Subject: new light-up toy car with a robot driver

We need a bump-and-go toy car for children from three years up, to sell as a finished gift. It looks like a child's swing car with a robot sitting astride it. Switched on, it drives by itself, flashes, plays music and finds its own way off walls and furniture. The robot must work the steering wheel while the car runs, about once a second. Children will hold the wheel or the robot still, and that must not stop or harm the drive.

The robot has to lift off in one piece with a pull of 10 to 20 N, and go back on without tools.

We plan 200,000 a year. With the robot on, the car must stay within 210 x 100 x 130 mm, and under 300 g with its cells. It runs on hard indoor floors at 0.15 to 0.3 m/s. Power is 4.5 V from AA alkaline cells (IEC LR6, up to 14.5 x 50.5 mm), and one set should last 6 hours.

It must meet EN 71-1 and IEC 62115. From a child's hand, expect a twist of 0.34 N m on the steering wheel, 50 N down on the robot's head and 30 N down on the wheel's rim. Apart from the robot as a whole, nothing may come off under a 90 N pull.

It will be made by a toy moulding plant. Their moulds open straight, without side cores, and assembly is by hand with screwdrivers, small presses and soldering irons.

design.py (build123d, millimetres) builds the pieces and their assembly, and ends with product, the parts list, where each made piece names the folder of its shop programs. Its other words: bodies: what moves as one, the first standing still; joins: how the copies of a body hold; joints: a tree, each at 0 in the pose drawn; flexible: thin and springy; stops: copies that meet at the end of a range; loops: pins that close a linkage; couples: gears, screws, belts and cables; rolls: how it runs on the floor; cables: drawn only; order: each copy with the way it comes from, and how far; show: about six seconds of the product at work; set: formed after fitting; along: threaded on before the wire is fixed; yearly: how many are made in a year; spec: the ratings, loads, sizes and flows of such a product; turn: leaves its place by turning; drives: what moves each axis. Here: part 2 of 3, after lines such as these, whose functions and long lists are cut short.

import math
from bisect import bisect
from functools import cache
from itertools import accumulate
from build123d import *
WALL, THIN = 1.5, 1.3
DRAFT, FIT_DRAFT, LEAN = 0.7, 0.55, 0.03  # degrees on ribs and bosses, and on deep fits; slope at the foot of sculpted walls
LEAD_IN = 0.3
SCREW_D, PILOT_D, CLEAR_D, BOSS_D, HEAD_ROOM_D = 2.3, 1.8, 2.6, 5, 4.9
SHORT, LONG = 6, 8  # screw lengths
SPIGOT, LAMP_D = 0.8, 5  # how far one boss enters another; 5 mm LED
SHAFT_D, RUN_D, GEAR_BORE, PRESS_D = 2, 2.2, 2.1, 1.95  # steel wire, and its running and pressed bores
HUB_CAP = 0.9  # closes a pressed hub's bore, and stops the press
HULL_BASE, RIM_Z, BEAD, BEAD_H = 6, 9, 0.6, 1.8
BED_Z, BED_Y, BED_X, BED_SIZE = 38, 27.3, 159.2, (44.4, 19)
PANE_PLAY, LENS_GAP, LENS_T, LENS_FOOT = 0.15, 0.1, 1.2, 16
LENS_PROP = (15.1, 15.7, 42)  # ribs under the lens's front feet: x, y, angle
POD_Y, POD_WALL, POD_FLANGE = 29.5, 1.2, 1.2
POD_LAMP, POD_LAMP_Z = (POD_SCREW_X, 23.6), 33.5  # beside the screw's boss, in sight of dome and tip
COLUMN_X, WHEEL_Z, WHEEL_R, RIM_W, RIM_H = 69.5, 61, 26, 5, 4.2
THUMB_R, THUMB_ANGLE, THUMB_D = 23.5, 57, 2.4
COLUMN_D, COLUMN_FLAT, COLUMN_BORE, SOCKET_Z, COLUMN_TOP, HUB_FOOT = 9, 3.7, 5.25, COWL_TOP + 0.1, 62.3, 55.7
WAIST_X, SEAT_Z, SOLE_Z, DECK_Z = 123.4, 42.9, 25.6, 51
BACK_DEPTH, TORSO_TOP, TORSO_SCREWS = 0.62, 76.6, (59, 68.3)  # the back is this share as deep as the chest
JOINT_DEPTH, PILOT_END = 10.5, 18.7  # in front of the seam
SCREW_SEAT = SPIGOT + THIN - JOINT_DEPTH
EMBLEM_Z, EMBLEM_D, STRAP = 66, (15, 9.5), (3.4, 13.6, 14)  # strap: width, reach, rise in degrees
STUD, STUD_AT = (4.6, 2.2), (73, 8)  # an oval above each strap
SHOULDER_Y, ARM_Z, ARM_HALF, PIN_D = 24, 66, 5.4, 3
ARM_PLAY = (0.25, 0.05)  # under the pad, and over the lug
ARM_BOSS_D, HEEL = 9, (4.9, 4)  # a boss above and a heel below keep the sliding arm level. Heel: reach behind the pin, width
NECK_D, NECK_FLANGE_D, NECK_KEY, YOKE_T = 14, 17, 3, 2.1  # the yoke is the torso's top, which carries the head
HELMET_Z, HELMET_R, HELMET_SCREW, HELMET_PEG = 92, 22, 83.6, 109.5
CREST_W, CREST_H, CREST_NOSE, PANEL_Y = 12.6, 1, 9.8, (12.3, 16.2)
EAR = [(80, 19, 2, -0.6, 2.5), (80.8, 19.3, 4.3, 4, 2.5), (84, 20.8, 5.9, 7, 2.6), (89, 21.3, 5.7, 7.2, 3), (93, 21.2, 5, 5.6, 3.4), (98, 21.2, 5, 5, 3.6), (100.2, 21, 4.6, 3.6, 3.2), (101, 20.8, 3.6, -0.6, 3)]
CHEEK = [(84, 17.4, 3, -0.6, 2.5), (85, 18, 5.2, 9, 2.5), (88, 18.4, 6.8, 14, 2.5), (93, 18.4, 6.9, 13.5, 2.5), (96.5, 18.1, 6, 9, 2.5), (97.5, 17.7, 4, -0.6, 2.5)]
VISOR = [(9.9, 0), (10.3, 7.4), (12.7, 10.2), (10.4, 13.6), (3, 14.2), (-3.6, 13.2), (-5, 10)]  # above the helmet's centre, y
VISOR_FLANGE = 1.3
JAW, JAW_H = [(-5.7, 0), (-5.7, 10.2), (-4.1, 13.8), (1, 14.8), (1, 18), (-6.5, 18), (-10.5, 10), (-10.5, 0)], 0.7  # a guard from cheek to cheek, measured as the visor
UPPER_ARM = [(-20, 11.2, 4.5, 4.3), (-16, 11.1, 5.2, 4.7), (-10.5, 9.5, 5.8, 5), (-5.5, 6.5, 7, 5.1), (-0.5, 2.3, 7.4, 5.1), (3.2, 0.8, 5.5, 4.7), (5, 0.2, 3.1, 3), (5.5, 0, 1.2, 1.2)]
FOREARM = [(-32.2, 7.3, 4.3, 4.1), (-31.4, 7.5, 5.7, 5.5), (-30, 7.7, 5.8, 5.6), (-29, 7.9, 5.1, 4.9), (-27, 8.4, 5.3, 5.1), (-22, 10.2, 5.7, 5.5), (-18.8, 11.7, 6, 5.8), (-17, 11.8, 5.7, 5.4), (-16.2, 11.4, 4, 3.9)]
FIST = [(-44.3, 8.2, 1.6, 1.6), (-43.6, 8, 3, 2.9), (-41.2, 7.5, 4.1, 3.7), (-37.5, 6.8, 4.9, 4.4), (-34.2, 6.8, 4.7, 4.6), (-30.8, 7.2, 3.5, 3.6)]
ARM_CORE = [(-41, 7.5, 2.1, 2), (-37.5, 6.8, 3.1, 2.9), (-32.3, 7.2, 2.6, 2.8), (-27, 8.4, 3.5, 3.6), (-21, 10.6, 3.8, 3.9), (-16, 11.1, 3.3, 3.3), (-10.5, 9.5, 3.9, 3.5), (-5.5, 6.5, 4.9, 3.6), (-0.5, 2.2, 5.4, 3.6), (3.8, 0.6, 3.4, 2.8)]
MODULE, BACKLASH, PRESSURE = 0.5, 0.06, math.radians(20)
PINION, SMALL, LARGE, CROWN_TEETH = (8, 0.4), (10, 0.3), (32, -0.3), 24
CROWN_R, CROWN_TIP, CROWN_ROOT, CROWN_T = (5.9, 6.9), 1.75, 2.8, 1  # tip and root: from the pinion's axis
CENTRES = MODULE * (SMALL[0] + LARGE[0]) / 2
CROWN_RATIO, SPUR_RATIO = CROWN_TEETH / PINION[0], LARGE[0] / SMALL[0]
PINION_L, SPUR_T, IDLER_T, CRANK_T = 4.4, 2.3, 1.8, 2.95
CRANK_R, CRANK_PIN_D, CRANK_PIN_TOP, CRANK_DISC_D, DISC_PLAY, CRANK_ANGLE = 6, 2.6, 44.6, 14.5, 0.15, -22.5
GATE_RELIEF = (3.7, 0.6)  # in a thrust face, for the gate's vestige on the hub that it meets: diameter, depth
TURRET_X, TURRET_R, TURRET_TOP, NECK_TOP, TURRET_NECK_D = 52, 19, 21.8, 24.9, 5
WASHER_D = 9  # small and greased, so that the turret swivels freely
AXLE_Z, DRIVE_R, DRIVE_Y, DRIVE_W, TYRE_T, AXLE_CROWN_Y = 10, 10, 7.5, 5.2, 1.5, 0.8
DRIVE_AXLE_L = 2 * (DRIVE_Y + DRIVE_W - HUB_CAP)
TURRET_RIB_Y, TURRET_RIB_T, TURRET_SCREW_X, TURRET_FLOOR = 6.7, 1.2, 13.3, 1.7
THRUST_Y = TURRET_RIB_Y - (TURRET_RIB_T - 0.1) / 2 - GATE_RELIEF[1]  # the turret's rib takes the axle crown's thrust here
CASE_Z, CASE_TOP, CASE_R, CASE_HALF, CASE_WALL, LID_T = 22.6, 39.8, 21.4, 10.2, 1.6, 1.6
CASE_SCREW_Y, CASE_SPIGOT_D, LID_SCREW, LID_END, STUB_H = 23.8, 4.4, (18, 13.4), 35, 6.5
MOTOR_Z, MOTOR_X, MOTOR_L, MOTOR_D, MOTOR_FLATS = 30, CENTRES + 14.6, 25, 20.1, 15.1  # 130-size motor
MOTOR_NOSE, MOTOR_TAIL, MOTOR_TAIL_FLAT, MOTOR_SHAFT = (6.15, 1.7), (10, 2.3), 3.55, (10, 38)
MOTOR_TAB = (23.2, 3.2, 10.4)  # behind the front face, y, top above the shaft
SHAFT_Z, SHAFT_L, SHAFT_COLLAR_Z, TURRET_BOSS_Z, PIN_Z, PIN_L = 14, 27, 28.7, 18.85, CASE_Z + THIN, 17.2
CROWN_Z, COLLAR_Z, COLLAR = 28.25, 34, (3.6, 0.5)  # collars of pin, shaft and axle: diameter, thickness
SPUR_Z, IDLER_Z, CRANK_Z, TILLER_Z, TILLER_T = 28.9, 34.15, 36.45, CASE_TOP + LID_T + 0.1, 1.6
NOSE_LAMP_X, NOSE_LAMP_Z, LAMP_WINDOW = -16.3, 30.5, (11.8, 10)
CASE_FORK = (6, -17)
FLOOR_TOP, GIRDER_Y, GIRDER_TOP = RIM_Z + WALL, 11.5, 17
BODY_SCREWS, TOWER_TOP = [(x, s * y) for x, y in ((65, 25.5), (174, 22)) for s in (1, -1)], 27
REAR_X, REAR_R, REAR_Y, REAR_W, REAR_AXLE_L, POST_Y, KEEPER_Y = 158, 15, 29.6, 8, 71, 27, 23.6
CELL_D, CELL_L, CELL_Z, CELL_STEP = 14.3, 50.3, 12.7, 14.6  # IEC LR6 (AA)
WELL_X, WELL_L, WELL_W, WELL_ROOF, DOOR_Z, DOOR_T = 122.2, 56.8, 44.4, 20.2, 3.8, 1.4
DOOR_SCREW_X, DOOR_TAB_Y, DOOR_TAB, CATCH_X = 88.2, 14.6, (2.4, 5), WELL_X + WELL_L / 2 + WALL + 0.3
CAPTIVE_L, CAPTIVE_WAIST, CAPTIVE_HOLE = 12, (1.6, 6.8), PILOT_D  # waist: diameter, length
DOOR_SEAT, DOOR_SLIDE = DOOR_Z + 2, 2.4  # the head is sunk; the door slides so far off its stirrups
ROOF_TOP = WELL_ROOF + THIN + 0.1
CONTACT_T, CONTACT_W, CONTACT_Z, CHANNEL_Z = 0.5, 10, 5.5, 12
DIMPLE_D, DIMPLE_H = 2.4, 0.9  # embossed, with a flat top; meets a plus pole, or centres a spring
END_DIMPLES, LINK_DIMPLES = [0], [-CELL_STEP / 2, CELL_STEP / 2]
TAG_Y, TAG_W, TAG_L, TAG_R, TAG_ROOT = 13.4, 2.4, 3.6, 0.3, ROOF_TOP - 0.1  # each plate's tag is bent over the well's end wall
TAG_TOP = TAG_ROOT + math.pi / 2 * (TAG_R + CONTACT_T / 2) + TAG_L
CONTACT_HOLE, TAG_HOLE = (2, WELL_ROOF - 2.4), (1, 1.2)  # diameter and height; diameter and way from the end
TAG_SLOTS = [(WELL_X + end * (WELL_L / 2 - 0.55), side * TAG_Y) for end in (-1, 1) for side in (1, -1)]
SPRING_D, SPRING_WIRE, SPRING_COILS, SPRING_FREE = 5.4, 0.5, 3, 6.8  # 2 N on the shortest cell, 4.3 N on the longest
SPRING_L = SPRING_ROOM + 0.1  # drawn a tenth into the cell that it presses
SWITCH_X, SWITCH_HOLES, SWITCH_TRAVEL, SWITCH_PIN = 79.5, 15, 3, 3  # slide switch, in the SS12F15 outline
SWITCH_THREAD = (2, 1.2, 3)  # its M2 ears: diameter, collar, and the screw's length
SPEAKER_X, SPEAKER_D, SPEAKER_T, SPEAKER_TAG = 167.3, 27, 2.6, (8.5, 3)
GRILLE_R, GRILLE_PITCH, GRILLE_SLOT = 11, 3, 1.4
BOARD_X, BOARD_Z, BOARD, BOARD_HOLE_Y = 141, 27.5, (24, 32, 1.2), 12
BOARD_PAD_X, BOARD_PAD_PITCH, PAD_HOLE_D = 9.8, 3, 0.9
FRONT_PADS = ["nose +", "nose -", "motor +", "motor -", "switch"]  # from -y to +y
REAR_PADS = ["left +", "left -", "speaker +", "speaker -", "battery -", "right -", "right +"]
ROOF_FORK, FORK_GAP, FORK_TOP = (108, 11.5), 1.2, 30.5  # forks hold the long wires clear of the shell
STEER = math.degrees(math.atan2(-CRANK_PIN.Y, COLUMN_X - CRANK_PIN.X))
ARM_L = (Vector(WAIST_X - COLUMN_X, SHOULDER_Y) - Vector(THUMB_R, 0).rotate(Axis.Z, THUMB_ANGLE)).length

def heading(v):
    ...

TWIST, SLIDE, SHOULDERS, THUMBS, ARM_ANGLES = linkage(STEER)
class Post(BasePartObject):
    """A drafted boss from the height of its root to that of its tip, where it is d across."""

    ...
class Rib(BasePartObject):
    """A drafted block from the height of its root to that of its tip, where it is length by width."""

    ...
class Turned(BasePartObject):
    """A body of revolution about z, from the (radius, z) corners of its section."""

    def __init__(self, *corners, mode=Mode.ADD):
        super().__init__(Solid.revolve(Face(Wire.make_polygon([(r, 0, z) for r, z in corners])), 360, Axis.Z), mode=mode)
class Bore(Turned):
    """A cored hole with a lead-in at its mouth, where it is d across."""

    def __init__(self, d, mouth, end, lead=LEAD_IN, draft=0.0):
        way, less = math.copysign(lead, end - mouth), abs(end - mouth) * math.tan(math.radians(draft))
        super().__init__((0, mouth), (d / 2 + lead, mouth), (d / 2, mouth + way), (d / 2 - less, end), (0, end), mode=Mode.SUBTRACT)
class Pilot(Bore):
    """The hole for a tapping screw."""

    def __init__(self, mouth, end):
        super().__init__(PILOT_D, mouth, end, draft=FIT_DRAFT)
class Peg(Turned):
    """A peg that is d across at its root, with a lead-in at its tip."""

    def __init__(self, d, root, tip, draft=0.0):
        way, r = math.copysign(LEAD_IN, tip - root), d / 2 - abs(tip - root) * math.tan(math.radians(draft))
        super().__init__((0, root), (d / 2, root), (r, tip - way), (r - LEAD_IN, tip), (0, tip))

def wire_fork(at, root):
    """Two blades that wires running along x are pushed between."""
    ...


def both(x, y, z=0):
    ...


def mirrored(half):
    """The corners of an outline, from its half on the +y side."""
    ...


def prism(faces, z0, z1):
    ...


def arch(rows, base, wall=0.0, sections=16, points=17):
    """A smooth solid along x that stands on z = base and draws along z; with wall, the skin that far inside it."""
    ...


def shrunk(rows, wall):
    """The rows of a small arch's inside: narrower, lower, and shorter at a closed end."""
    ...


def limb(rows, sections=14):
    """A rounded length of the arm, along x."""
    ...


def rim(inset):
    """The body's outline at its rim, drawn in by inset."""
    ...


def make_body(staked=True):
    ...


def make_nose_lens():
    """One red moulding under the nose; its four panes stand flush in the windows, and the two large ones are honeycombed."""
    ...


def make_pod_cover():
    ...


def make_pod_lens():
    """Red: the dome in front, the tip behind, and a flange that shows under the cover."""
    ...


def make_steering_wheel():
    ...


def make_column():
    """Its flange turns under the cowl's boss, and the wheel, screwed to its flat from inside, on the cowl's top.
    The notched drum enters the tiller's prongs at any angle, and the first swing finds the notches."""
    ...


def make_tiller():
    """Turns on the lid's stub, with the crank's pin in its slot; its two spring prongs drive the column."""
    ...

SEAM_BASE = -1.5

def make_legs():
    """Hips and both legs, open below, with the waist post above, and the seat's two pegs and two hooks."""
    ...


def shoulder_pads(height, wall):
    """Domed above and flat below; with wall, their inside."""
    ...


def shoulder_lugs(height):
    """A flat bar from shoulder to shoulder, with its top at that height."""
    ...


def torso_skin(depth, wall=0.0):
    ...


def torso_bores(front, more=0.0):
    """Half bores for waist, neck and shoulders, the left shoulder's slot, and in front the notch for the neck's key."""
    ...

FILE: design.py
def torso_half(front):
    depth, floor = 1 if front else BACK_DEPTH, DECK_Z + 0.05
    pad_z, lug_z = ARM_Z + ARM_HALF + ARM_PLAY[0], ARM_Z - ARM_HALF - ARM_PLAY[1]
    with BuildPart() as room:
        add(torso_skin(depth, THIN))
        with Locations(((floor + THIN + TORSO_TOP - YOKE_T) / 2, 0)):
            Rib(TORSO_TOP - YOKE_T - floor - THIN - 1.05, 60, -3, 30, 1, mode=Mode.INTERSECT)
        add(shoulder_pads(pad_z, THIN))
        with Locations(*[(z, 0) for z in TORSO_SCREWS]):
            screw_boss(front)
    with BuildPart() as half:
        add(torso_skin(depth))
        if front:
            with BuildPart():
                with BuildSketch(Plane.XY.offset(8)):
                    for side in (1, -1):
                        rise = side * (90 - STRAP[2])
                        with Locations(Location((EMBLEM_Z, 0), rise) * Location((STRAP[1] - 4, 0))):
                            SlotOverall(8, STRAP[0])
                        with Locations(Location((STUD_AT[0], side * STUD_AT[1]), rise)):
                            Ellipse(STUD[0] / 2, STUD[1] / 2)
                extrude(amount=20)
                add(torso_skin(depth, -0.4), mode=Mode.INTERSECT)
            for d, proud in zip(EMBLEM_D, (0.6, 1)):
                with BuildPart():
                    with Locations((EMBLEM_Z, 0)):
                        Post(d, 12, 30, 2)
                    add(torso_skin(depth, -proud), mode=Mode.INTERSECT)
        with Locations(((floor + TORSO_TOP) / 2, 0)):
            Rib(TORSO_TOP - floor - 1.05, 60, -3, 30, 1, mode=Mode.INTERSECT)
        add([shoulder_pads(pad_z, 0), shoulder_lugs(lug_z)])
        split(bisect_by=Plane.XY)
        add(room.part, mode=Mode.SUBTRACT)
        add(torso_bores(front), mode=Mode.SUBTRACT)
        with Locations(*[(z, 0) for z in TORSO_SCREWS]):
            screw_seat(front)
    return half.part


def screw_seat(front):
    """Pilot in a front half; in a back half a well, which reaches over the seam and takes the front boss in a spigot."""
    if front:
        Pilot(JOINT_DEPTH - SPIGOT, PILOT_END)
    else:
        Post(HEAD_ROOM_D + 2.2, 0, -JOINT_DEPTH)
        Bore(BOSS_D + 0.2, -JOINT_DEPTH, SPIGOT - JOINT_DEPTH, 0.2)
        Post(CLEAR_D, -JOINT_DEPTH, 0, 0, mode=Mode.SUBTRACT)
        Post(HEAD_ROOM_D, 30, SCREW_SEAT, mode=Mode.SUBTRACT)


def screw_boss(front):
    if front:
        Post(BOSS_D, 30, JOINT_DEPTH - SPIGOT, mode=Mode.SUBTRACT)
    else:
        Post(HEAD_ROOM_D + 2.2, 30, -JOINT_DEPTH, mode=Mode.SUBTRACT)


def make_torso_front():
    return torso_half(True)


def make_torso_back():
    return torso_half(False)


def ball(r):
    return Solid.make_sphere(r).moved(Location((HELMET_Z, 0, 0), (0, 90, 0)))


def head(wall):
    """The helmet's dome with its neck and flange, or with wall their inside."""
    chin, collar = TORSO_TOP + 0.1, TORSO_TOP - YOKE_T - 0.25
    r, neck = HELMET_R - wall, NECK_D / 2 - wall
    jaw = chin + 1.2 + wall
    with BuildPart() as dome:
        with BuildSketch(Plane.XZ.rotated((180, 0, 0))):
            with BuildLine():
                edge = (jaw, math.sqrt(r * r - (HELMET_Z - jaw) ** 2))
                ThreePointArc(edge, (HELMET_Z, r), (HELMET_Z + r, 0))
                flange = [(collar, neck), (collar - 0.1, NECK_FLANGE_D / 2), (collar - 1.2, NECK_FLANGE_D / 2), (collar - 1.5, 0)] if not wall else [(collar, neck), (collar - 0.3, 0)]
                Polyline(edge, (chin + wall, neck), *flange, (HELMET_Z + r, 0))
            make_face()
        revolve(axis=Axis.X)
    return dome.part


def ears(front, wall):
    rights = [arch(shrunk(rows, wall), SEAM_BASE - 0.3 * k) for k, rows in enumerate([EAR, CHEEK] if front else [EAR])]
    return rights + [s.mirror(Plane.XZ) for s in rights]


def visor_face(inset=0.0):
    corners = [Vector(HELMET_Z + z, y) for z, y in mirrored(VISOR)]
    inward = [(b - a).normalized().rotate(Axis.Z, 90) for a, b in zip(corners, corners[1:] + corners[:1])]
    return Face(Wire.make_polygon([p + (m + n) * inset / (1 + m.dot(n)) for p, m, n in zip(corners, inward[-1:] + inward[:-1], inward)]))


def helmet_half(front):
    with BuildPart() as room:
        add([head(THIN), *ears(front, THIN)])
        with Locations((HELMET_SCREW, 0)):
            screw_boss(front)
        with Locations((HELMET_PEG, 0)):
            Post(3.2 if front else 3.9, 30, -4, mode=Mode.SUBTRACT)
    with BuildPart() as crest:
        with BuildSketch(Plane.YZ.offset(HELMET_Z - 5)):
            if front:
                SlotOverall(2 * CREST_NOSE, CREST_W, rotation=90)
            else:
                Polygon((CREST_W / 2, 0), (CREST_W / 2 - 0.5, 30), (0.5 - CREST_W / 2, 30), (-CREST_W / 2, 0), align=None)
        extrude(amount=32, dir=(1, 0, 0))
        add(ball(HELMET_R + CREST_H), mode=Mode.INTERSECT)
    with BuildPart() as panels:  # sunken strips each side of the crest, which run out fore and aft
        with Locations(*both(HELMET_Z + 14, sum(PANEL_Y) / 2)):
            Rib(14, PANEL_Y[1] - PANEL_Y[0] + 0.5, -1, 14, -1)
        add(Solid.make_sphere(HELMET_R + 0.2).moved(Location((HELMET_Z - 1, 0, 1.1))), mode=Mode.SUBTRACT)
    with BuildPart() as jaw:
        with BuildSketch(Plane.XY.offset(4)):
            Polygon(*[(HELMET_Z + z, y) for z, y in mirrored(JAW)], align=None)
        extrude(amount=22, dir=(0, 0, 1))
        add(ball(HELMET_R + JAW_H), mode=Mode.INTERSECT)
    with BuildPart() as half:
        add(head(0))
        add(panels.part, mode=Mode.SUBTRACT)
        if front:
            add(jaw.part)
        add([crest.part, *ears(front, 0)])
        split(bisect_by=Plane.XY)
        add(room.part, mode=Mode.SUBTRACT)
        with Locations((HELMET_SCREW, 0)):
            screw_seat(front)
        with Locations((HELMET_PEG, 0)):
            Peg(1.9, 0, -3, FIT_DRAFT) if front else Bore(2, 0, 8, draft=FIT_DRAFT)
        if front:
            add(prism([visor_face()], 8, 30), mode=Mode.SUBTRACT)
            with Locations((TORSO_TOP - YOKE_T / 2 - 0.05, 0)):  # key in the collar
                Rib(YOKE_T + 1.1, NECK_KEY, NECK_D / 2 - 1, NECK_D / 2 + 1.45, 0)
    return half.part


def make_helmet_front():
    return helmet_half(True)


def make_helmet_back():
    return helmet_half(False)


def make_visor():
    """Black pane, glued into the helmet from inside by its flange."""
    inside = HELMET_R - THIN - 0.05
    outline, centre = visor_face(-VISOR_FLANGE), Vector(HELMET_Z, 0)
    corners = [Vector(edge @ 0) - centre for edge in outline.outer_wire().order_edges()]
    rays = [p / math.sqrt((inside - 0.5) ** 2 - p.length**2) + Vector(0, 0, 1) for p in corners]
    with BuildPart() as flange:  # its edge is square to the sphere
        add(prism([outline], 5, 30))
        add(Solid.make_loft([Wire.make_polygon([centre + ray * z for ray in rays]) for z in (4, 31)], ruled=True), mode=Mode.INTERSECT)
        split(bisect_by=Plane.YZ.offset(HELMET_Z + VISOR[-1][0] + 0.4))
        add(ball(inside), mode=Mode.INTERSECT)
    with BuildPart() as visor:
        add(prism([visor_face(PANE_PLAY)], 6, 30))
        add(ball(HELMET_R - 0.15), mode=Mode.INTERSECT)
        add(flange.part)
        add(ball(inside - 1.2), mode=Mode.SUBTRACT)
    return visor.part


@cache
def right_arm():
    """Upper arm, gauntlet and fist, cored from below; the thumb's peg goes into the wheel's rim."""
    under, top = ARM_Z - ARM_HALF, ARM_Z + ARM_HALF
    with BuildPart() as core:
        add(arch([(x, y, w + 0.35, ARM_Z + h, 4.5) for x, y, w, h in ARM_CORE], under - 1.5, 0, 24))
        with Locations(((ARM_CORE[0][0] + ARM_CORE[-1][0]) / 2, 5)):
            Rib(ARM_CORE[-1][0] - ARM_CORE[0][0] - 1, 40, under - 2, top, 2, mode=Mode.INTERSECT)
        Post(PIN_D + 1.2, top + 1, under - 3, mode=Mode.SUBTRACT)
    with BuildPart() as arm:
        add([limb(UPPER_ARM), limb(FOREARM, 22), limb(FIST)])
        with Locations((-ARM_L + 0.2, 0.5, ARM_Z)):
            add(limb([(-2.2, 0, 0.8, 0.7), (-1.5, 0, 1.9, 1.7), (0.5, 0, 2.6, 2.15), (3.5, 0, 3, 2.2), (6, 0, 2, 1.6)], 9).moved(Location((0, 0, -ARM_Z), (0, 0, 55))))
        for reach, high in ((3.9, 0.9), (3.3, 2.4)):  # fingers
            with Locations((FIST[2][0] + 0.5, FIST[2][1] + 1.1)):
                Turned((0, ARM_Z - high), (reach - 0.6, ARM_Z - high), (reach, ARM_Z - high + 0.7), (reach, ARM_Z + high - 0.7), (reach - 0.6, ARM_Z + high), (0, ARM_Z + high))
        Post(ARM_BOSS_D, ARM_Z, top)
        with Locations((HEEL[0] / 2, 0)):
            Rib(*HEEL, ARM_Z, under)
        add(core.part, mode=Mode.SUBTRACT)
        Post(PIN_D + 1.4, under + 2, under)
        Peg(PIN_D, top, top + 2.4)
        Peg(PIN_D, under, under - 2.6)
        with Locations((-ARM_L, 0)):
            Peg(THUMB_D, ARM_Z, WHEEL_Z - RIM_H / 2)
    return arm.part


def make_right_arm():
    return right_arm()


def make_left_arm():
    with BuildPart() as arm:
        add(right_arm())
        mirror(about=Plane.XZ, mode=Mode.REPLACE)
    return arm.part


# Gears


def spur(teeth, shift, turned=0.0):
    """Involute outline with a tooth on +x, turned by so many pitches."""
    pitch_r = MODULE * teeth / 2
    base_r, root_r = pitch_r * math.cos(PRESSURE), pitch_r + MODULE * (shift - 1.25)
    tip_r = pitch_r + MODULE * (shift + (1 if teeth > PINION[0] else 0.85))
    flank = [max(base_r, root_r) + (tip_r - max(base_r, root_r)) * f for f in (0, 0.4, 1)]
    edges = []
    for k in range(teeth):
        middle = 2 * math.pi * (k + turned) / teeth

        def at(r, side, tooth=0):
            angle = middle + 2 * math.pi * tooth / teeth + side * half_tooth(teeth, shift, max(r, base_r))
            return Vector(r * math.cos(angle), r * math.sin(angle))

        for side in (-1, 1):
            edges.append(Edge.make_three_point_arc(*(at(r, side) for r in flank)))
            if root_r < base_r:
                edges.append(Edge.make_line(at(root_r, side), at(base_r, side)))
        edges += [Edge.make_line(at(tip_r, -1), at(tip_r, 1)), Edge.make_line(at(root_r, 1), at(root_r, -1, 1))]
    return Face(Wire(edges))


def half_tooth(teeth, shift, r):
    """Half the angle that a tooth spans at radius r."""
    pitch_r = MODULE * teeth / 2
    slope = math.acos(min(pitch_r * math.cos(PRESSURE) / r, 1))
    thick = MODULE * (math.pi / 2 + 2 * shift * math.tan(PRESSURE)) - BACKLASH / 2
    return thick / (2 * pitch_r) + math.tan(PRESSURE) - PRESSURE - math.tan(slope) + slope


def crown_teeth():
    """Face teeth for the 8-tooth pinion, whose axis lies in z = 0; they hang from a disc above, with a gap on +x."""
    sections = []
    for radius in CROWN_R:
        r = radius / CROWN_RATIO
        slope = math.tan(math.acos(MODULE * PINION[0] / 2 * math.cos(PRESSURE) / r))
        half = math.pi * r / PINION[0] - r * half_tooth(*PINION, r) - BACKLASH
        tip, root = (min(half + (z - r) * slope, 0.1 * radius + 0.05) for z in (CROWN_TIP, CROWN_ROOT + 0.1))
        sections.append(Wire.make_polygon([(radius, -tip, CROWN_TIP), (radius, tip, CROWN_TIP), (radius, root, CROWN_ROOT + 0.1), (radius, -root, CROWN_ROOT + 0.1)]))
    tooth = Solid.make_loft(sections, ruled=True)
    return [tooth.rotate(Axis.Z, 360 * (k + 0.5) / CROWN_TEETH) for k in range(CROWN_TEETH)]


def make_pinion():
    """On the motor, and at the foot of the upright shaft; pressed on until the shaft meets the bore's floor."""
    with BuildPart() as pinion:
        add(prism([spur(*PINION)], -HUB_CAP, PINION_L))
        Bore(PRESS_D, PINION_L, 0, 0.2)
    return pinion.part


def make_crown_gear():
    with BuildPart() as gear:
        Post(2 * CROWN_R[1] + 0.2, CROWN_ROOT, CROWN_ROOT + CROWN_T, 0)
        add(crown_teeth())
        add(prism([spur(*SMALL)], CROWN_Z - MOTOR_Z, CROWN_ROOT))
        Post(GEAR_BORE, -5, 10, 0, mode=Mode.SUBTRACT)
    return gear.part


def compound(thick, height, bore, pocket):
    """A 32-tooth wheel under a 10-tooth pinion; the pocket takes the collar of its pin or shaft."""
    with BuildPart() as gear:
        add(prism([spur(*LARGE, 0.5)], 0, thick))
        Turned((2.9, 0), (6, 0), (5.9, thick - THIN), (3, thick - THIN), mode=Mode.SUBTRACT)
        add(prism([spur(*SMALL)], thick, height))
        Post(COLLAR[0] + 0.4, 0, pocket, 0, mode=Mode.SUBTRACT)
        Bore(bore, pocket, height, 0.2)
    return gear.part


def make_shaft_gear():
    return compound(SPUR_T, CRANK_Z - 0.25 - SPUR_Z, PRESS_D, SHAFT_COLLAR_Z + COLLAR[1] - SPUR_Z)


def make_idler_gear():
    return compound(IDLER_T, CASE_TOP - 0.45 - IDLER_Z, GEAR_BORE, COLLAR_Z + COLLAR[1] + 0.05 - IDLER_Z)


def make_crank_gear():
    """Its disc turns in the lid and is the upright shaft's upper bearing; its pin runs in the tiller's slot."""
    r, top = CRANK_DISC_D / 2, TILLER_Z - 0.15 - CRANK_Z
    with BuildPart() as gear:
        add(prism([spur(*LARGE, 0.5)], 0, CRANK_T))
        Turned((0, 0), (r, 0), (r, top - 0.2), (r - 0.2, top), (0, top))
        Turned((2.4, 0), (5.9, 0), (5.8, top - THIN), (2.5, top - THIN), mode=Mode.SUBTRACT)
        with Locations((CRANK_R, 0)):
            Peg(CRANK_PIN_D - 0.2, top - 0.5, CRANK_PIN_TOP - CRANK_Z, FIT_DRAFT)
        Post(GATE_RELIEF[0], 0, GATE_RELIEF[1], 0, mode=Mode.SUBTRACT)
        Bore(GEAR_BORE, GATE_RELIEF[1], top, 0.2)
    return gear.part


def make_axle_crown():
    with BuildPart() as gear:
        Post(2 * CROWN_R[1] + 0.2, CROWN_ROOT, CROWN_ROOT + CROWN_T, 0)
        add(crown_teeth())
        Post(4.6, CROWN_ROOT, THRUST_Y - 0.15, 0)
        Post(4.6, CROWN_ROOT, AXLE_CROWN_Y, 0)
        Bore(PRESS_D, AXLE_CROWN_Y, 10, 0.2)
    return gear.part


def wire(length, collar=None):
    """Steel wire, cut and pointed, with a collar upset from that height. Under each pressed hub it is knurled up to 2.1, which is drawn plain"""
    with BuildPart() as rod:
        Cylinder(SHAFT_D / 2, length, align=(Align.CENTER, Align.CENTER, Align.MIN))
        chamfer(rod.edges().filter_by(GeomType.CIRCLE), LEAD_IN)
        if collar:
            Post(COLLAR[0], collar, collar + COLLAR[1], 0)
    return rod.part


def make_upright_shaft():
    """The shaft gear is pressed down onto its collar, which turns on the gearbox's bearing."""
    return wire(SHAFT_L, SHAFT_COLLAR_Z - SHAFT_Z)


def make_gear_pin():
    """Pressed through the crown onto the floor of its bore; its collar holds the crown in mesh, and the idler runs above it."""
    return wire(PIN_L, COLLAR_Z - PIN_Z)


def make_drive_axle():
    """The crown is pressed against its collar, over the wheel's knurl, which is rolled 0.05 lower; both wheels are pressed onto its ends."""
    return wire(DRIVE_AXLE_L, DRIVE_AXLE_L / 2 + AXLE_CROWN_Y - COLLAR[1])


def make_rear_axle():
    return wire(REAR_AXLE_L)


# Turret and wheels


def axle_ribs(root, more=0.0):
    """Two ribs that meet at the drive axle's height; more thickens them inward."""
    with BuildPart() as ribs:
        with Locations(*both(0, TURRET_RIB_Y - more / 2)):
            Rib(10, TURRET_RIB_T - 0.1 + more, root, AXLE_Z, 0.5)
    return ribs.part


def make_turret():
    """Swivels on the upright shaft; its neck meets the gearbox only in a knock."""
    deck = TURRET_TOP - THIN
    with BuildPart() as turret:
        Turned((TURRET_R, AXLE_Z), (TURRET_R - 0.25, TURRET_TOP - 0.8), (TURRET_R - 1, TURRET_TOP), (0, TURRET_TOP), (0, deck), (TURRET_R - 0.25 - THIN, deck), (TURRET_R - THIN, AXLE_Z))
        fillet(turret.edges().filter_by(GeomType.CIRCLE).filter_by_position(Axis.Z, deck - 0.1, deck + 0.1), THIN / 2)
        Peg(TURRET_NECK_D, TURRET_TOP, NECK_TOP, FIT_DRAFT)
        Post(4.8, deck + 0.1, TURRET_BOSS_Z)
        add(axle_ribs(deck + 0.1, GATE_RELIEF[1]))
        with Locations((TURRET_SCREW_X, 0), (-TURRET_SCREW_X, 0)):
            Post(BOSS_D, deck + 0.1, AXLE_Z)
            Post(BOSS_D - 0.2, AXLE_Z, AXLE_Z - SPIGOT, 0)
            Pilot(AXLE_Z - SPIGOT, deck - 1)
        with Locations((0, 0, AXLE_Z)):
            Cylinder(RUN_D / 2, DRIVE_AXLE_L, rotation=(90, 0, 0), mode=Mode.SUBTRACT)
            Cylinder(GATE_RELIEF[0] / 2, 2 * (THRUST_Y + GATE_RELIEF[1]), rotation=(90, 0, 0), mode=Mode.SUBTRACT)
        Bore(GEAR_BORE, TURRET_BOSS_Z, NECK_TOP, 0.2)
    return turret.part


def bowl(wall):
    """The turret cover's outside, or with wall its inside."""
    floor = TURRET_FLOOR + 0.8 * wall
    return Turned((0, floor), (TURRET_R - 4.5 - 0.4 * wall, floor), (TURRET_R - 0.15 - wall, 6 + 0.3 * wall), (TURRET_R - wall, AXLE_Z), (0, AXLE_Z), mode=Mode.PRIVATE)


def wheel_slots(more=0.0):
    with BuildPart() as slots:
        with Locations(*both(0, DRIVE_Y + DRIVE_W / 2)):
            Rib(2 * DRIVE_R - 1.6 + more, DRIVE_W + 0.25 + more, 0, AXLE_Z - 2, 0)
    return slots.part


def make_turret_cover():
    seat = AXLE_Z - SPIGOT - THIN
    with BuildPart() as cover:
        add(bowl(0))
        with BuildPart(mode=Mode.SUBTRACT):
            add(bowl(THIN))
            add(axle_ribs(TURRET_FLOOR), mode=Mode.SUBTRACT)
            with Locations((TURRET_SCREW_X, 0), (-TURRET_SCREW_X, 0)):
                Post(HEAD_ROOM_D + 2.1, TURRET_FLOOR, AXLE_Z, mode=Mode.SUBTRACT)
        with Locations((TURRET_SCREW_X, 0), (-TURRET_SCREW_X, 0)):
            Bore(BOSS_D, AXLE_Z, AXLE_Z - SPIGOT, 0.2)
            Post(CLEAR_D, 5, AXLE_Z, 0, mode=Mode.SUBTRACT)
            Post(HEAD_ROOM_D, 0, seat, mode=Mode.SUBTRACT)
        add(wheel_slots(), mode=Mode.SUBTRACT)
        with Locations((0, 0, AXLE_Z)):
            Cylinder(RUN_D / 2, DRIVE_AXLE_L, rotation=(90, 0, 0), mode=Mode.SUBTRACT)
    return cover.part


def make_thrust_washer():
    with BuildPart() as washer:
        Turned((TURRET_NECK_D / 2 + 0.15, 0), (WASHER_D / 2, 0), (WASHER_D / 2, CASE_Z - TURRET_TOP), (TURRET_NECK_D / 2 + 0.15, CASE_Z - TURRET_TOP))
    return washer.part


def make_drive_wheel():
    seat = DRIVE_R - TYRE_T
    with BuildPart() as wheel:
        Turned((0, 0), (2.3, 0), (2.3, 0.3), (seat + 0.7, 0.3), (seat + 0.7, 1.1), (seat, 1.1), (seat - 0.04, DRIVE_W - 0.7), (seat - 0.4, DRIVE_W - 0.3), (seat - 1.1, DRIVE_W - 0.3), (seat - 1.2, 1.5), (2.35, 1.5), (2.3, DRIVE_W), (0, DRIVE_W))
        Bore(PRESS_D, 0, DRIVE_W - HUB_CAP, 0.2)
    return wheel.part


def make_tyre():
    seat, lo, hi = DRIVE_R - TYRE_T - 0.2, 1.1, DRIVE_W - 0.5
    with BuildPart() as tyre:
        Turned((seat, lo), (DRIVE_R - 0.4, lo), (DRIVE_R, lo + 0.6), (DRIVE_R, hi - 0.6), (DRIVE_R - 0.4, hi), (seat - 0.04, hi))
    return tyre.part


def make_rear_wheel():
    """Pressed on until the axle meets the bore's floor; its hub then stands clear of the chassis's post."""
    hub = POST_Y + 1.15 - REAR_Y
    with BuildPart() as wheel:
        Turned((0, hub), (2.6, hub), (2.7, REAR_W - 2.3), (REAR_R - 3.6, REAR_W - 2.3), (REAR_R - 2.9, REAR_W - WALL), (REAR_R - 0.15 - WALL, REAR_W - WALL), (REAR_R - WALL, 0), (REAR_R, 0), (REAR_R - 0.1, REAR_W - 1), (REAR_R - 1, REAR_W), (REAR_R - 3.4, REAR_W), (REAR_R - 4.1, REAR_W - 0.8), (3.2, REAR_W - 0.8), (2.6, REAR_W - 0.2), (0, REAR_W - 0.2))
        with BuildSketch():  # five swept spokes
            with BuildLine():
                ThreePointArc((4.2, 0.6), (7.6, 0.9), (10.1, 2.9))
                ThreePointArc((10.1, 2.9), (7.9, 6.9), (4, 9.7))
                ThreePointArc((4, 9.7), (4.2, 6), (3.1, 2.9))
                Line((3.1, 2.9), (4.2, 0.6))
            window = make_face(mode=Mode.PRIVATE)
            with PolarLocations(0, 5):
                add(window)
        extrude(amount=REAR_W, dir=(0, 0, 1), mode=Mode.SUBTRACT)
        Bore(PRESS_D, hub, REAR_AXLE_L / 2 - REAR_Y)
    return wheel.part


# Gearbox


def case_plan(half, end):
    """The gearbox from above: round about the turret's axis, square behind."""
    with BuildSketch() as plan:
        with BuildLine():
            nose = ThreePointArc((0, half), (-half, 0), (0, -half))
            Polyline(nose @ 1, (end, -half), (end, half), nose @ 0)
        make_face()
    return plan.face()

def make_gearbox():
    floor, end = CASE_Z + THIN, MOTOR_X + MOTOR_L + 0.15
    with BuildPart() as case:
        extrude(case_plan(CASE_HALF + CASE_WALL, end + CASE_WALL).moved(Location((0, 0, CASE_Z))), CASE_TOP - CASE_Z, taper=0.55)
        with Locations((LID_END + 20, 0)):  # the walls drop behind the lid
            Rib(40, 30, CASE_TOP + 1, MOTOR_Z + 2.5, 5, mode=Mode.SUBTRACT)
        with Locations(*both(*LID_SCREW)):
            Post(BOSS_D, CASE_Z, CASE_TOP)
        with BuildSketch(Plane.XY.offset(CASE_Z)):
            Circle(CASE_R)
            SlotCenterToCenter(2 * CASE_SCREW_Y, 6.4, rotation=90)
            with Locations((NOSE_LAMP_X, 0)):  # window for the lamp and its bracket's core
                Rectangle(*LAMP_WINDOW, mode=Mode.SUBTRACT)
        extrude(amount=THIN)
        with BuildSketch(Plane.XY.offset(NOSE_LAMP_Z)):
            with Locations((NOSE_LAMP_X, 0)):
                Circle(4.1)
                Rectangle(5.5, 8.2, align=(Align.MIN, Align.CENTER))
        extrude(amount=THIN + 0.5)
        extrude(case_plan(CASE_HALF, end).moved(Location((0, 0, floor))), CASE_TOP - floor, taper=-0.55, mode=Mode.SUBTRACT)
        with Locations((MOTOR_X - 0.85, 0)):  # wall for the motor's front boss
            Rib(1.3, 2 * CASE_HALF + 1.2, floor, MOTOR_Z + 2.5, 0.55)
        Post(TURRET_NECK_D + 3.2, floor, NECK_TOP + 0.3 + THIN)
        Post(BOSS_D, floor, SHAFT_COLLAR_Z - 0.05)
        with Locations((CENTRES, 0)):
            Post(4.6, floor, CROWN_Z - 0.05)
            Bore(SHAFT_D - 0.02, CROWN_Z - 0.05, PIN_Z, 0.2)
        Bore(TURRET_NECK_D + 0.5, CASE_Z, NECK_TOP + 0.3, draft=FIT_DRAFT)
        Bore(GEAR_BORE, SHAFT_COLLAR_Z - 0.05, NECK_TOP + 0.3, 0.2)  # the upright shaft's lower bearing
        with Locations(((MOTOR_X + end) / 2, 0)):  # the motor's belly comes through the floor
            Rib(MOTOR_L + 0.1, 16.8, CASE_Z, floor, 0, mode=Mode.SUBTRACT)
        with BuildSketch(Plane.YZ.offset(MOTOR_X - 2)):
            with Locations((0, MOTOR_Z + 5)):
                SlotCenterToCenter(10, MOTOR_NOSE[0] + 0.1, rotation=90)
        extrude(amount=2, mode=Mode.SUBTRACT)
        with Locations((end + 1, 0)):
            Rib(3, MOTOR_TAIL[0] + 0.05, CASE_TOP, MOTOR_Z - MOTOR_TAIL_FLAT, 0.55, mode=Mode.SUBTRACT)
        with Locations(*both(*LID_SCREW)):
            Pilot(CASE_TOP, CASE_TOP - 8.5)
            Post(2.6, CASE_Z, CASE_TOP - 8.5 - THIN, mode=Mode.SUBTRACT)
        with Locations(*both(0, CASE_SCREW_Y)):  # two spigots locate it on the chassis
            Peg(CASE_SPIGOT_D, CASE_Z, CASE_Z - SPIGOT)
            Post(CLEAR_D, CASE_Z - SPIGOT, floor, 0, mode=Mode.SUBTRACT)
        add(wire_fork(CASE_FORK, floor))
        with Locations((NOSE_LAMP_X, 0)):
            Bore(LAMP_D + 0.1, NOSE_LAMP_Z, NOSE_LAMP_Z + 3, 0.2)
    return case.part


def make_gearbox_lid():
    top = CASE_TOP + LID_T
    with BuildPart() as lid:
        with BuildSketch(Plane.XY.offset(CASE_TOP)):
            add(case_plan(CASE_HALF + CASE_WALL - 0.15, LID_END - 0.7))
            with Locations((LID_SCREW[0], 0)):
                SlotCenterToCenter(2 * LID_SCREW[1], BOSS_D + 0.4, rotation=90)
            with Locations(*both(*LID_SCREW)):
                Circle(CLEAR_D / 2, mode=Mode.SUBTRACT)
        extrude(amount=LID_T)
        Bore(CRANK_DISC_D + DISC_PLAY, CASE_TOP, top, 0.2)
        with Locations((CENTRES, 0)):
            Bore(SHAFT_D + 0.04, CASE_TOP, top)
        with Locations((COLUMN_X - TURRET_X, 0)):  # tiller and column turn on this stub
            Peg(COLUMN_BORE - 0.3, top, top + STUB_H, FIT_DRAFT)
            Post(2, CASE_TOP, top + STUB_H - THIN, mode=Mode.SUBTRACT)
        for x in (MOTOR_X + 2.5, LID_END - 2):  # ribs on the motor's flat, which also locate the lid
            with Locations((x, 0)):
                Rib(1, 2 * CASE_HALF, CASE_TOP, MOTOR_Z + MOTOR_FLATS / 2)
    return lid.part


# Chassis


def contact_places():
    """End (front -1, rear 1), y and width of the two end contacts and the two links."""
    return [(-1, -CELL_STEP, CONTACT_W), (1, CELL_STEP, CONTACT_W), (-1, CELL_STEP / 2, CONTACT_W + CELL_STEP), (1, -CELL_STEP / 2, CONTACT_W + CELL_STEP)]


def stirrup_windows(more=0.0):
    """Openings in the floor over the two stirrups that take the door's tabs."""
    with BuildPart() as openings:
        with Locations(*both(CATCH_X + DOOR_TAB[0] / 2 + 0.25, DOOR_TAB_Y)):
            Rib(DOOR_TAB[0] + 0.5 + more, DOOR_TAB[1] + 0.3 + 2 * more, FLOOR_TOP, DOOR_Z - 0.1 - more, 0.55)
    return openings.part


def door_boss():
    """An oblong pillar that the door is drawn against, and the screw's boss on top of it."""
    with BuildPart() as boss:
        for z, high, taper in ((RIM_Z, DOOR_SEAT + DOOR_T - RIM_Z, 0), (RIM_Z, DOOR_SEAT + CAPTIVE_WAIST[1] + THIN - RIM_Z, DRAFT)):
            with BuildSketch(Plane.XY.offset(z)):
                with Locations((DOOR_SCREW_X - DOOR_SLIDE / 2, 0)):
                    SlotCenterToCenter(DOOR_SLIDE, BOSS_D + 0.6)
            extrude(amount=high, taper=taper)
        with Locations((DOOR_SCREW_X, 0)):
            Post(BOSS_D - 0.2, FLOOR_TOP, DOOR_SEAT + CAPTIVE_L + 2)
    return boss.part


def door_screw_room():
    """The slot in which the loosened screw drops and slides with the door, and its pilot above."""
    mouth, roof = DOOR_SEAT + DOOR_T, DOOR_SEAT + CAPTIVE_WAIST[1]
    with BuildPart() as room:
        with BuildSketch(Plane.XY.offset(mouth)):
            with Locations((DOOR_SCREW_X - DOOR_SLIDE / 2, 0)):
                SlotCenterToCenter(DOOR_SLIDE, CLEAR_D + 0.4)
        extrude(amount=roof - mouth, taper=DRAFT)
        with Locations((DOOR_SCREW_X, 0)):
            Turned((0, roof), (PILOT_D / 2 + LEAD_IN, roof), (PILOT_D / 2, roof + LEAD_IN), (PILOT_D / 2 - 0.06, DOOR_SEAT + CAPTIVE_L + 0.7), (0, DOOR_SEAT + CAPTIVE_L + 0.7))
    return room.part


def lamp_post(side):
    """Holds a pod's lamp up through the shell, which so carries no wire; it is open toward the board, and webbed to the rear tower."""
    at, tower = Vector(POD_LAMP[0], side * POD_LAMP[1]), Vector(BODY_SCREWS[2][0], side * BODY_SCREWS[2][1])
    with BuildPart() as post:
        with Locations(at):
            Post(LAMP_D + 3, RIM_Z, POD_LAMP_Z + SPIGOT, FIT_DRAFT)
        with Locations(Location((at + tower) / 2, heading(tower - at))):
            Rib(3, 3.6, FLOOR_TOP, TOWER_TOP - WALL)
        with Locations(at):
            Bore(LAMP_D + 0.9, POD_LAMP_Z + SPIGOT, POD_LAMP_Z, 0.2)
            Post(LAMP_D - 0.6, POD_LAMP_Z, FLOOR_TOP, FIT_DRAFT, mode=Mode.SUBTRACT)
            with Locations((0, -side * 3)):
                Rib(3.4, 5, POD_LAMP_Z + 1, FLOOR_TOP, FIT_DRAFT, mode=Mode.SUBTRACT)
    return post.part


def make_chassis():
    length, width, door_top = WELL_L + 2 * WALL, WELL_W + 2 * WALL, DOOR_Z + DOOR_T
    with BuildPart() as well:
        with Locations((WELL_X, 0)):
            Rib(WELL_L, WELL_W, DOOR_Z - 1, WELL_ROOF, 0.55)
        with Locations(*both(WELL_X, CELL_STEP / 2)):  # ribs between the cells
            Rib(WELL_L - 9, 1.2, WELL_ROOF, WELL_ROOF - 4.3, mode=Mode.SUBTRACT)
        for end, y, wide in contact_places():  # channels for the contacts' edges
            for side in (1, -1):
                with Locations((WELL_X + end * (WELL_L / 2 - 0.55), y + side * (wide / 2 + 0.75))):
                    Rib(3.1, 1, WELL_ROOF, CHANNEL_Z, FIT_DRAFT, mode=Mode.SUBTRACT)
                with Locations((WELL_X + end * (WELL_L / 2 - 1.6), y + side * (wide / 2 - 0.2))):
                    Rib(1, 1.2, WELL_ROOF, CHANNEL_Z, FIT_DRAFT, mode=Mode.SUBTRACT)
    with BuildPart() as chassis:
        add(prism([rim(WALL + 0.7)], RIM_Z, FLOOR_TOP))
        with Locations(*both(REAR_X, REAR_Y + 9)):
            Rib(2 * REAR_R + 1.5, 20.4, RIM_Z, FLOOR_TOP, 0, mode=Mode.SUBTRACT)
        with Locations((TURRET_X, 0)):
            Post(2 * CASE_R, RIM_Z, CASE_Z, 0.55)
            with Locations(*both(0, CASE_SCREW_Y)):
                Post(CASE_SPIGOT_D + 2.2, RIM_Z, CASE_Z)
                Bore(CASE_SPIGOT_D + 0.15, CASE_Z, CASE_Z - SPIGOT, 0.2)
                Pilot(CASE_Z - SPIGOT, FLOOR_TOP + 1)
            for x, y in BODY_SCREWS[:2]:  # webs from the turret's well to the front towers
                way = Vector(x - TURRET_X, y)
                with Locations(Location(way.normalized() * (CASE_R + 1.5), heading(way))):
                    Rib(5.5, 1.2, FLOOR_TOP, CASE_Z - 1)
            Post(2 * TURRET_R + 2, RIM_Z, CASE_Z, 0.55, mode=Mode.SUBTRACT)
        start, end = TURRET_X + math.sqrt((CASE_R - 0.3) ** 2 - GIRDER_Y**2), WELL_X - length / 2 + 0.5
        with Locations(*both((start + end) / 2, GIRDER_Y)):  # girders from the turret's well to the cells', past the switch
            Rib(end - start, THIN, FLOOR_TOP, GIRDER_TOP)
        with Locations((WELL_X, 0)):
            Rib(length - 0.1, width - 0.1, FLOOR_TOP, ROOF_TOP, 0.55)
            Rib(length + 0.2, width + 0.2, RIM_Z, door_top, 1)
            with Locations(*both(0, width / 2 - 0.2)):  # rails beside the door
                Rib(length, 1, RIM_Z, DOOR_Z, 0.55)
        with Locations(*both(CATCH_X + DOOR_TAB[0] / 2 - 0.4, DOOR_TAB_Y)):  # stirrups for the door's tabs
            Rib(DOOR_TAB[0] + 0.8, DOOR_TAB[1] + 2.7, RIM_Z, DOOR_Z - 0.1 - THIN)
        add(stirrup_windows(), mode=Mode.SUBTRACT)
        with Locations(*both(CATCH_X - 1, DOOR_TAB_Y)):
            Rib(2.2, DOOR_TAB[1] + 0.3, 0, door_top, 0, mode=Mode.SUBTRACT)
        with Locations((WELL_X, 0)):
            Rib(length + 0.4, width - 1.5, 0, door_top, 0, mode=Mode.SUBTRACT)
        add(door_boss())
        add(door_screw_room(), mode=Mode.SUBTRACT)
        add(well.part, mode=Mode.SUBTRACT)
        with Locations(*TAG_SLOTS):
            Rib(1.1, TAG_W + 0.5, WELL_ROOF, ROOF_TOP, 0, mode=Mode.SUBTRACT)
        add([lamp_post(1), lamp_post(-1), *(wire_fork(at, ROOF_TOP) for at in both(*ROOF_FORK))])
        with Locations(*BODY_SCREWS):
            Post(HEAD_ROOM_D + 2.4, RIM_Z, TOWER_TOP + 0.8)
            Bore(BOSS_D + 0.25, TOWER_TOP + 0.8, TOWER_TOP, 0.2)
            Post(CLEAR_D, RIM_Z, TOWER_TOP, 0, mode=Mode.SUBTRACT)
            Post(HEAD_ROOM_D, RIM_Z, TOWER_TOP - WALL, mode=Mode.SUBTRACT)
        with Locations(*both(REAR_X, POST_Y)):
            Rib(7, 1.4, RIM_Z, REAR_R + 3)
        with BuildSketch(Plane.XZ):
            with Locations((REAR_X, REAR_R + 2.2)):
                SlotCenterToCenter(5, RUN_D, rotation=90)
        extrude(amount=REAR_Y, both=True, mode=Mode.SUBTRACT)
        with Locations((SPEAKER_X, 0)):
            Post(SPEAKER_D + 2.4, RIM_Z, FLOOR_TOP + SPEAKER_T, 0)
            Bore(SPEAKER_D + 0.15, FLOOR_TOP + SPEAKER_T, FLOOR_TOP)
        with BuildSketch(Plane.XY.offset(RIM_Z)):
            for k in range(-3, 4):
                with Locations((SPEAKER_X + GRILLE_PITCH * k, 0)):
                    SlotOverall(2 * math.sqrt(GRILLE_R**2 - (GRILLE_PITCH * k) ** 2), GRILLE_SLOT, rotation=90)
        extrude(amount=WALL, mode=Mode.SUBTRACT)
        with Locations((SWITCH_X, 0)):
            Rib(3.6, SWITCH_TRAVEL + 3.8, RIM_Z, FLOOR_TOP, 0, mode=Mode.SUBTRACT)
            with Locations(*both(0, SWITCH_HOLES / 2)):
                Post(SWITCH_THREAD[0] + 0.4, RIM_Z, FLOOR_TOP, 0, mode=Mode.SUBTRACT)
        for side in (1, -1):
            with Locations(Location((LENS_PROP[0], side * LENS_PROP[1]), side * LENS_PROP[2])):
                Rib(1.2, 4, FLOOR_TOP, LENS_FOOT - 0.25)
        with Locations(*both(BOARD_X, BOARD_HOLE_Y)):
            Post(BOSS_D, ROOF_TOP, BOARD_Z)
            Pilot(BOARD_Z, ROOF_TOP)
    return chassis.part


def make_battery_door():
    length, width = WELL_L + 2 * WALL, WELL_W + 2 * WALL - 1.9
    with BuildPart() as door:
        with BuildSketch(Plane.XY.offset(DOOR_Z)):
            with Locations((WELL_X - 0.1, 0)):
                RectangleRounded(length + 0.1, width, 1)
            with Locations(*both(WELL_X + length / 2 + DOOR_TAB[0] / 2 - 0.5, DOOR_TAB_Y)):
                Rectangle(DOOR_TAB[0] + 1, DOOR_TAB[1])
            with Locations((DOOR_SCREW_X + 2, 0)):
                SlotCenterToCenter(4, 8)
        extrude(amount=DOOR_T)
        with Locations((DOOR_SCREW_X, 0)):
            Post(HEAD_ROOM_D + 2.3, DOOR_Z + DOOR_T, DOOR_SEAT + DOOR_T)
            Bore(HEAD_ROOM_D, DOOR_Z, DOOR_SEAT)
            Bore(CAPTIVE_HOLE, DOOR_SEAT, DOOR_SEAT + DOOR_T, 0.2)
        with Locations(*both(WELL_X, CELL_STEP / 2)):
            Rib(WELL_L - 14, 1.2, DOOR_Z + DOOR_T, DOOR_Z + DOOR_T + 2)
    return door.part


def tag_place(dimples):
    """Where a plate's tag stands along it."""
    return TAG_Y - CELL_STEP / 2 if len(dimples) > 1 else CELL_STEP - TAG_Y


def contact(dimples, bent):
    """A plate: across the well along x, height along y. A dimple stands on each cell's axis; the tag is bent over after fitting."""
    tag, run = tag_place(dimples), Vector(0, -TAG_L)
    with BuildPart() as plate:
        with BuildSketch():
            with Locations((0, CONTACT_Z)):
                RectangleRounded(CONTACT_W + dimples[-1] - dimples[0], WELL_ROOF - CONTACT_Z, 0.5, align=(Align.CENTER, Align.MIN))
            with Locations((tag, WELL_ROOF)):
                Rectangle(TAG_W, (TAG_ROOT if bent else TAG_TOP) - WELL_ROOF, align=(Align.CENTER, Align.MIN))
            with Locations(*[(x, CONTACT_HOLE[1]) for x in dimples]):
                Circle(CONTACT_HOLE[0] / 2, mode=Mode.SUBTRACT)
        extrude(amount=CONTACT_T)
        for z, mode in ((CONTACT_T, Mode.ADD), (0, Mode.SUBTRACT)):
            with Locations(*[(x, CELL_Z, z) for x in dimples]):
                Turned((0, 0), (DIMPLE_D / 2 + DIMPLE_H, 0), (DIMPLE_D / 2, DIMPLE_H), (0, DIMPLE_H), mode=mode)
        if bent:
            with BuildSketch(Plane.YZ.offset(tag - TAG_W / 2)):
                with BuildLine():
                    arcs = [CenterArc((TAG_ROOT, -TAG_R), r, 90, -90) for r in (TAG_R, TAG_R + CONTACT_T)]
                    Polyline(arcs[0] @ 1, arcs[0] @ 1 + run, arcs[1] @ 1 + run, arcs[1] @ 1)
                    Line(arcs[0] @ 0, arcs[1] @ 0)
                make_face()
            extrude(amount=TAG_W, dir=(1, 0, 0))
        if len(dimples) == 1:  # for the wire
            with Locations(Location((tag, TAG_ROOT, TAG_HOLE[1] - TAG_R - TAG_L), (90, 0, 0)) if bent else Location((tag, TAG_TOP - TAG_HOLE[1]))):
                Cylinder(TAG_HOLE[0] / 2, 4 * CONTACT_T, mode=Mode.SUBTRACT)
    return plate.part


def make_end_contact(bent=True):
    return contact(END_DIMPLES, bent)


def make_link_contact(bent=True):
    return contact(LINK_DIMPLES, bent)


def make_cell_spring():
    with BuildPart() as spring:
        with BuildSketch():
            Circle(SPRING_D / 2)
            Circle(SPRING_D / 2 - SPRING_WIRE, mode=Mode.SUBTRACT)
        extrude(amount=SPRING_L)
    return spring.part


def board_pads():
    """Where each wire goes through the board."""
    return {name: (end * BOARD_PAD_X, (k - (len(names) - 1) / 2) * BOARD_PAD_PITCH) for end, names in ((-1, FRONT_PADS), (1, REAR_PADS)) for k, name in enumerate(names)}


def make_sound_board():
    with BuildPart() as board:
        with BuildSketch():
            Rectangle(*BOARD[:2])
            with Locations(*both(0, BOARD_HOLE_Y)):
                Circle(CLEAR_D / 2, mode=Mode.SUBTRACT)
            with Locations(*board_pads().values()):
                Circle(PAD_HOLE_D / 2, mode=Mode.SUBTRACT)
        extrude(amount=BOARD[2])
    return board.part


# Bought parts


def make_motor():
    """130-size can and brush cap; the shaft points to -x."""
    with BuildPart() as motor:
        with BuildSketch(Plane.YZ):
            Circle(MOTOR_D / 2)
            Rectangle(MOTOR_D, MOTOR_FLATS, mode=Mode.INTERSECT)
        extrude(amount=MOTOR_L)
        with BuildSketch(Plane.YZ):
            Circle(MOTOR_NOSE[0] / 2)
        extrude(amount=-MOTOR_NOSE[1])
        with BuildSketch(Plane.YZ.offset(MOTOR_L)):
            Circle(MOTOR_TAIL[0] / 2)
            with Locations((0, -MOTOR_TAIL_FLAT - 1)):
                Rectangle(MOTOR_TAIL[0], 2, mode=Mode.SUBTRACT)
        extrude(amount=MOTOR_TAIL[1])
        with Locations((MOTOR_L - 2.4, 0)):
            Rib(4.8, 8.5, MOTOR_FLATS / 2, MOTOR_FLATS / 2 + 1.4, 0)
        with Locations(*both(*MOTOR_TAB[:2])):
            Rib(2, 0.3, MOTOR_FLATS / 2, MOTOR_TAB[2], 0)
        Cylinder(SHAFT_D / 2 + 0.04, 4 * MOTOR_L, rotation=(0, 90, 0), mode=Mode.SUBTRACT)
    return motor.part


def make_motor_rotor():
    return wire(MOTOR_SHAFT[1])


def make_capacitor():
    """Ceramic disc, lying behind the motor with its leads on the two tabs."""
    with BuildPart() as disc:
        with Locations((5.5, 0)):
            Cylinder(2.2, 1.4)
        for side in (1, -1):
            with BuildSketch(Plane.XY.offset(-0.2)):
                y = side * (MOTOR_TAB[1] - 0.15)
                Polygon((-0.8, y), (1.6, y), (5, side * 1.3), (5, side * 0.9), (1.5, y - side * 0.4), (-0.8, y - side * 0.4), align=None)
            extrude(amount=0.4, dir=(0, 0, 1))
    return disc.part


def make_speaker():
    with BuildPart() as speaker:
        r = SPEAKER_D / 2
        Turned((0, 1.2), (r - 1.5, 0.6), (r - 1.5, 0), (r, 0), (r, SPEAKER_T - 0.5), (6.5, SPEAKER_T), (6.5, 5), (0, 5))
        with Locations(*both(*SPEAKER_TAG)):
            Rib(2.4, 2.4, 2, SPEAKER_T + 0.4, 0)
    return speaker.part


def make_switch():
    with BuildPart() as switch:
        Rib(5.7, 19.5, 0, 0.4, 0)
        Rib(5.7, 10.4, 0, 5, 0)
        with Locations(*[(0, k * SWITCH_PIN) for k in (-1, 0, 1)]):
            Rib(1.4, 0.4, 5, 7.5, 0)
        Rib(3.1, SWITCH_TRAVEL + 3, 0, 1, 0, mode=Mode.SUBTRACT)
        Rib(4.1, SWITCH_TRAVEL + 5.2, 0.9, 3.1, 0, mode=Mode.SUBTRACT)
        with Locations(*both(0, SWITCH_HOLES / 2)):
            Post(SWITCH_THREAD[0] + 0.9, 0, SWITCH_THREAD[1], 0)
            Post(SWITCH_THREAD[0], 0, SWITCH_THREAD[1], 0, mode=Mode.SUBTRACT)
    return switch.part


def make_switch_knob():
    with BuildPart() as knob:
        Rib(4, 5, 0.95, 3.05, 0)
        Rib(3, 3, 1, -5, 0)
    return knob.part


def make_lamp(side_emitting=False):
    """5 mm LED; a hollow cone in place of the dome throws the light out all round."""
    r, high = LAMP_D / 2, 8.6
    with BuildPart() as lamp:
        Post(LAMP_D + 0.8, 0, 1, 0)
        if side_emitting:
            Turned((0, 1), (r, 1), (r, high), (r - 0.3, high), (0, high - r + 0.3))
        else:
            Post(LAMP_D, 1, high - r, 0)
            with Locations((0, 0, high - r)):
                Sphere(r, arc_size1=0, align=(Align.CENTER, Align.CENTER, Align.MIN))
        with Locations((1.25, 0), (-1.25, 0)):
            Rib(0.5, 0.5, 0, -4, 0)
    return lamp.part


def make_cell():
    r = CELL_D / 2
    with BuildPart() as cell:
        Turned((0, 0), (r - 0.4, 0), (r, 0.5), (r, CELL_L - 1.7), (r - 0.4, CELL_L - 1.2), (2.55, CELL_L - 1.2), (2.55, CELL_L), (0, CELL_L))
    return cell.part


def make_screw(length, waist=None):
    """Pan-head screw for plastics; a captive one has a waist under the head and a blunt end."""
    r = SCREW_D / 2
    shank = [(r - 0.35, -length), (r, 0.6 - length), (r, -waist[1]), (waist[0] / 2, -waist[1]), (waist[0] / 2, 0)] if waist else [(0.25, -length), (r, 1.84 - length), (r, 0)]
    with BuildPart() as screw:
        Turned((0, -length), *shank, (2.2, 0), (2.2, 1.1), (1.45, 1.9), (0, 1.9))
        for size in ((2.4, 0.5), (0.5, 2.4)):
            Rib(*size, 2, 0.8, 0, mode=Mode.SUBTRACT)
    return screw.part


def make_switch_screw():
    r, length = SWITCH_THREAD[0] / 2, SWITCH_THREAD[2]
    with BuildPart() as screw:
        Turned((0, -length), (r - 0.25, -length), (r, 0.25 - length), (r, 0), (2, 0), (2, 0.7), (1.2, 1.6), (0, 1.6))
        for size in ((2, 0.45), (0.45, 2)):
            Rib(*size, 2, 0.6, 0, mode=Mode.SUBTRACT)
    return screw.part


# Places

FIGURE = Location((WAIST_X, 0, 0), (0, 0, TWIST))
FRONT_HALF = FIGURE * Plane((0, 0, 0), x_dir=(0, 0, 1), z_dir=(-1, 0, 0)).location
BACK_HALF = FIGURE * Plane((0, 0, 0), x_dir=(0, 0, 1), z_dir=(1, 0, 0)).location
STEERING = Location((COLUMN_X, 0, 0), (0, 0, STEER))
TO_RIGHT, TO_LEFT, TO_REAR, TO_FRONT, DOWN = (-90, 0, 0), (90, 0, 0), (0, 90, 0), (0, -90, 0), (180, 0, 0)
IDLER_X, MOTOR_FRONT = TURRET_X + CENTRES, TURRET_X + MOTOR_X
CONTACTS = [Plane((WELL_X + end * WELL_L / 2, y, 0), x_dir=(0, -end, 0), z_dir=(-end, 0, 0)).location for end, y, _ in contact_places()]
CELLS = [Location((WELL_X + (1 if k else -1) * (WELL_L / 2 - CONTACT_T), k * CELL_STEP, CELL_Z), TO_FRONT if k else TO_REAR) for k in (-1, 0, 1)]

if __name__ == "__main__":
    pod_cover, pod_lens, pod_lamp, cell = make_pod_cover(), make_pod_lens(), make_lamp(side_emitting=True), make_cell()
    pinion, drive_wheel, tyre, rear_wheel = make_pinion(), make_drive_wheel(), make_tyre(), make_rear_wheel()
    end_contact, link_contact, cell_spring = make_end_contact(), make_link_contact(), make_cell_spring()
    short_screw, long_screw, switch_screw = make_screw(SHORT), make_screw(LONG), make_switch_screw()
    assembly = Compound(children=[
        Location() * make_chassis(),  # Chassis-1
        Location() * make_body(),  # Body-1
        Location() * make_nose_lens(),  # Nose lens-1
        *[Location(at) * pod_cover for at in both(0, POD_Y, BED_Z)],  # Pod cover
        *[Location(at) * pod_lens for at in both(0, POD_Y, BED_Z)],  # Pod lens
        STEERING * make_steering_wheel(),  # Steering wheel-1
        STEERING * make_column(),  # Column-1
        STEERING * make_tiller(),  # Tiller-1
        Location((WAIST_X, 0, 0)) * make_legs(),  # Legs-1
        FRONT_HALF * make_torso_front(),  # Torso front-1
        BACK_HALF * make_torso_back(),  # Torso back-1
        FRONT_HALF * make_helmet_front(),  # Helmet front-1
        BACK_HALF * make_helmet_back(),  # Helmet back-1
        FRONT_HALF * make_visor(),  # Visor-1
        Location(SHOULDERS[0], (0, 0, ARM_ANGLES[0])) * make_right_arm(),  # Right arm-1
        Location(SHOULDERS[1], (0, 0, ARM_ANGLES[1])) * make_left_arm(),  # Left arm-1
        Location((TURRET_X, 0, 0)) * make_gearbox(),  # Gearbox-1
        Location((TURRET_X, 0, 0)) * make_gearbox_lid(),  # Gearbox lid-1
        Location((MOTOR_FRONT, 0, MOTOR_Z)) * make_motor(),  # Motor-1
        Location((MOTOR_FRONT - MOTOR_SHAFT[0], 0, MOTOR_Z), TO_REAR) * make_motor_rotor(),  # Motor rotor-1
        Location((MOTOR_FRONT + MOTOR_TAB[0], 0, MOTOR_Z + MOTOR_TAB[2] - 0.9)) * make_capacitor(),  # Capacitor-1
        Location((MOTOR_FRONT - MOTOR_SHAFT[0], 0, MOTOR_Z), TO_REAR) * pinion,  # Pinion-1
        Location((TURRET_X, 0, SHAFT_Z)) * pinion,  # Pinion-2
        Location((IDLER_X, 0, MOTOR_Z)) * make_crown_gear(),  # Crown gear-1
        Location((TURRET_X, 0, SPUR_Z)) * make_shaft_gear(),  # Shaft gear-1
        Location((IDLER_X, 0, IDLER_Z)) * make_idler_gear(),  # Idler gear-1
        Location((TURRET_X, 0, CRANK_Z), (0, 0, CRANK_ANGLE)) * make_crank_gear(),  # Crank gear-1
        Location((IDLER_X, 0, PIN_Z)) * make_gear_pin(),  # Gear pin-1
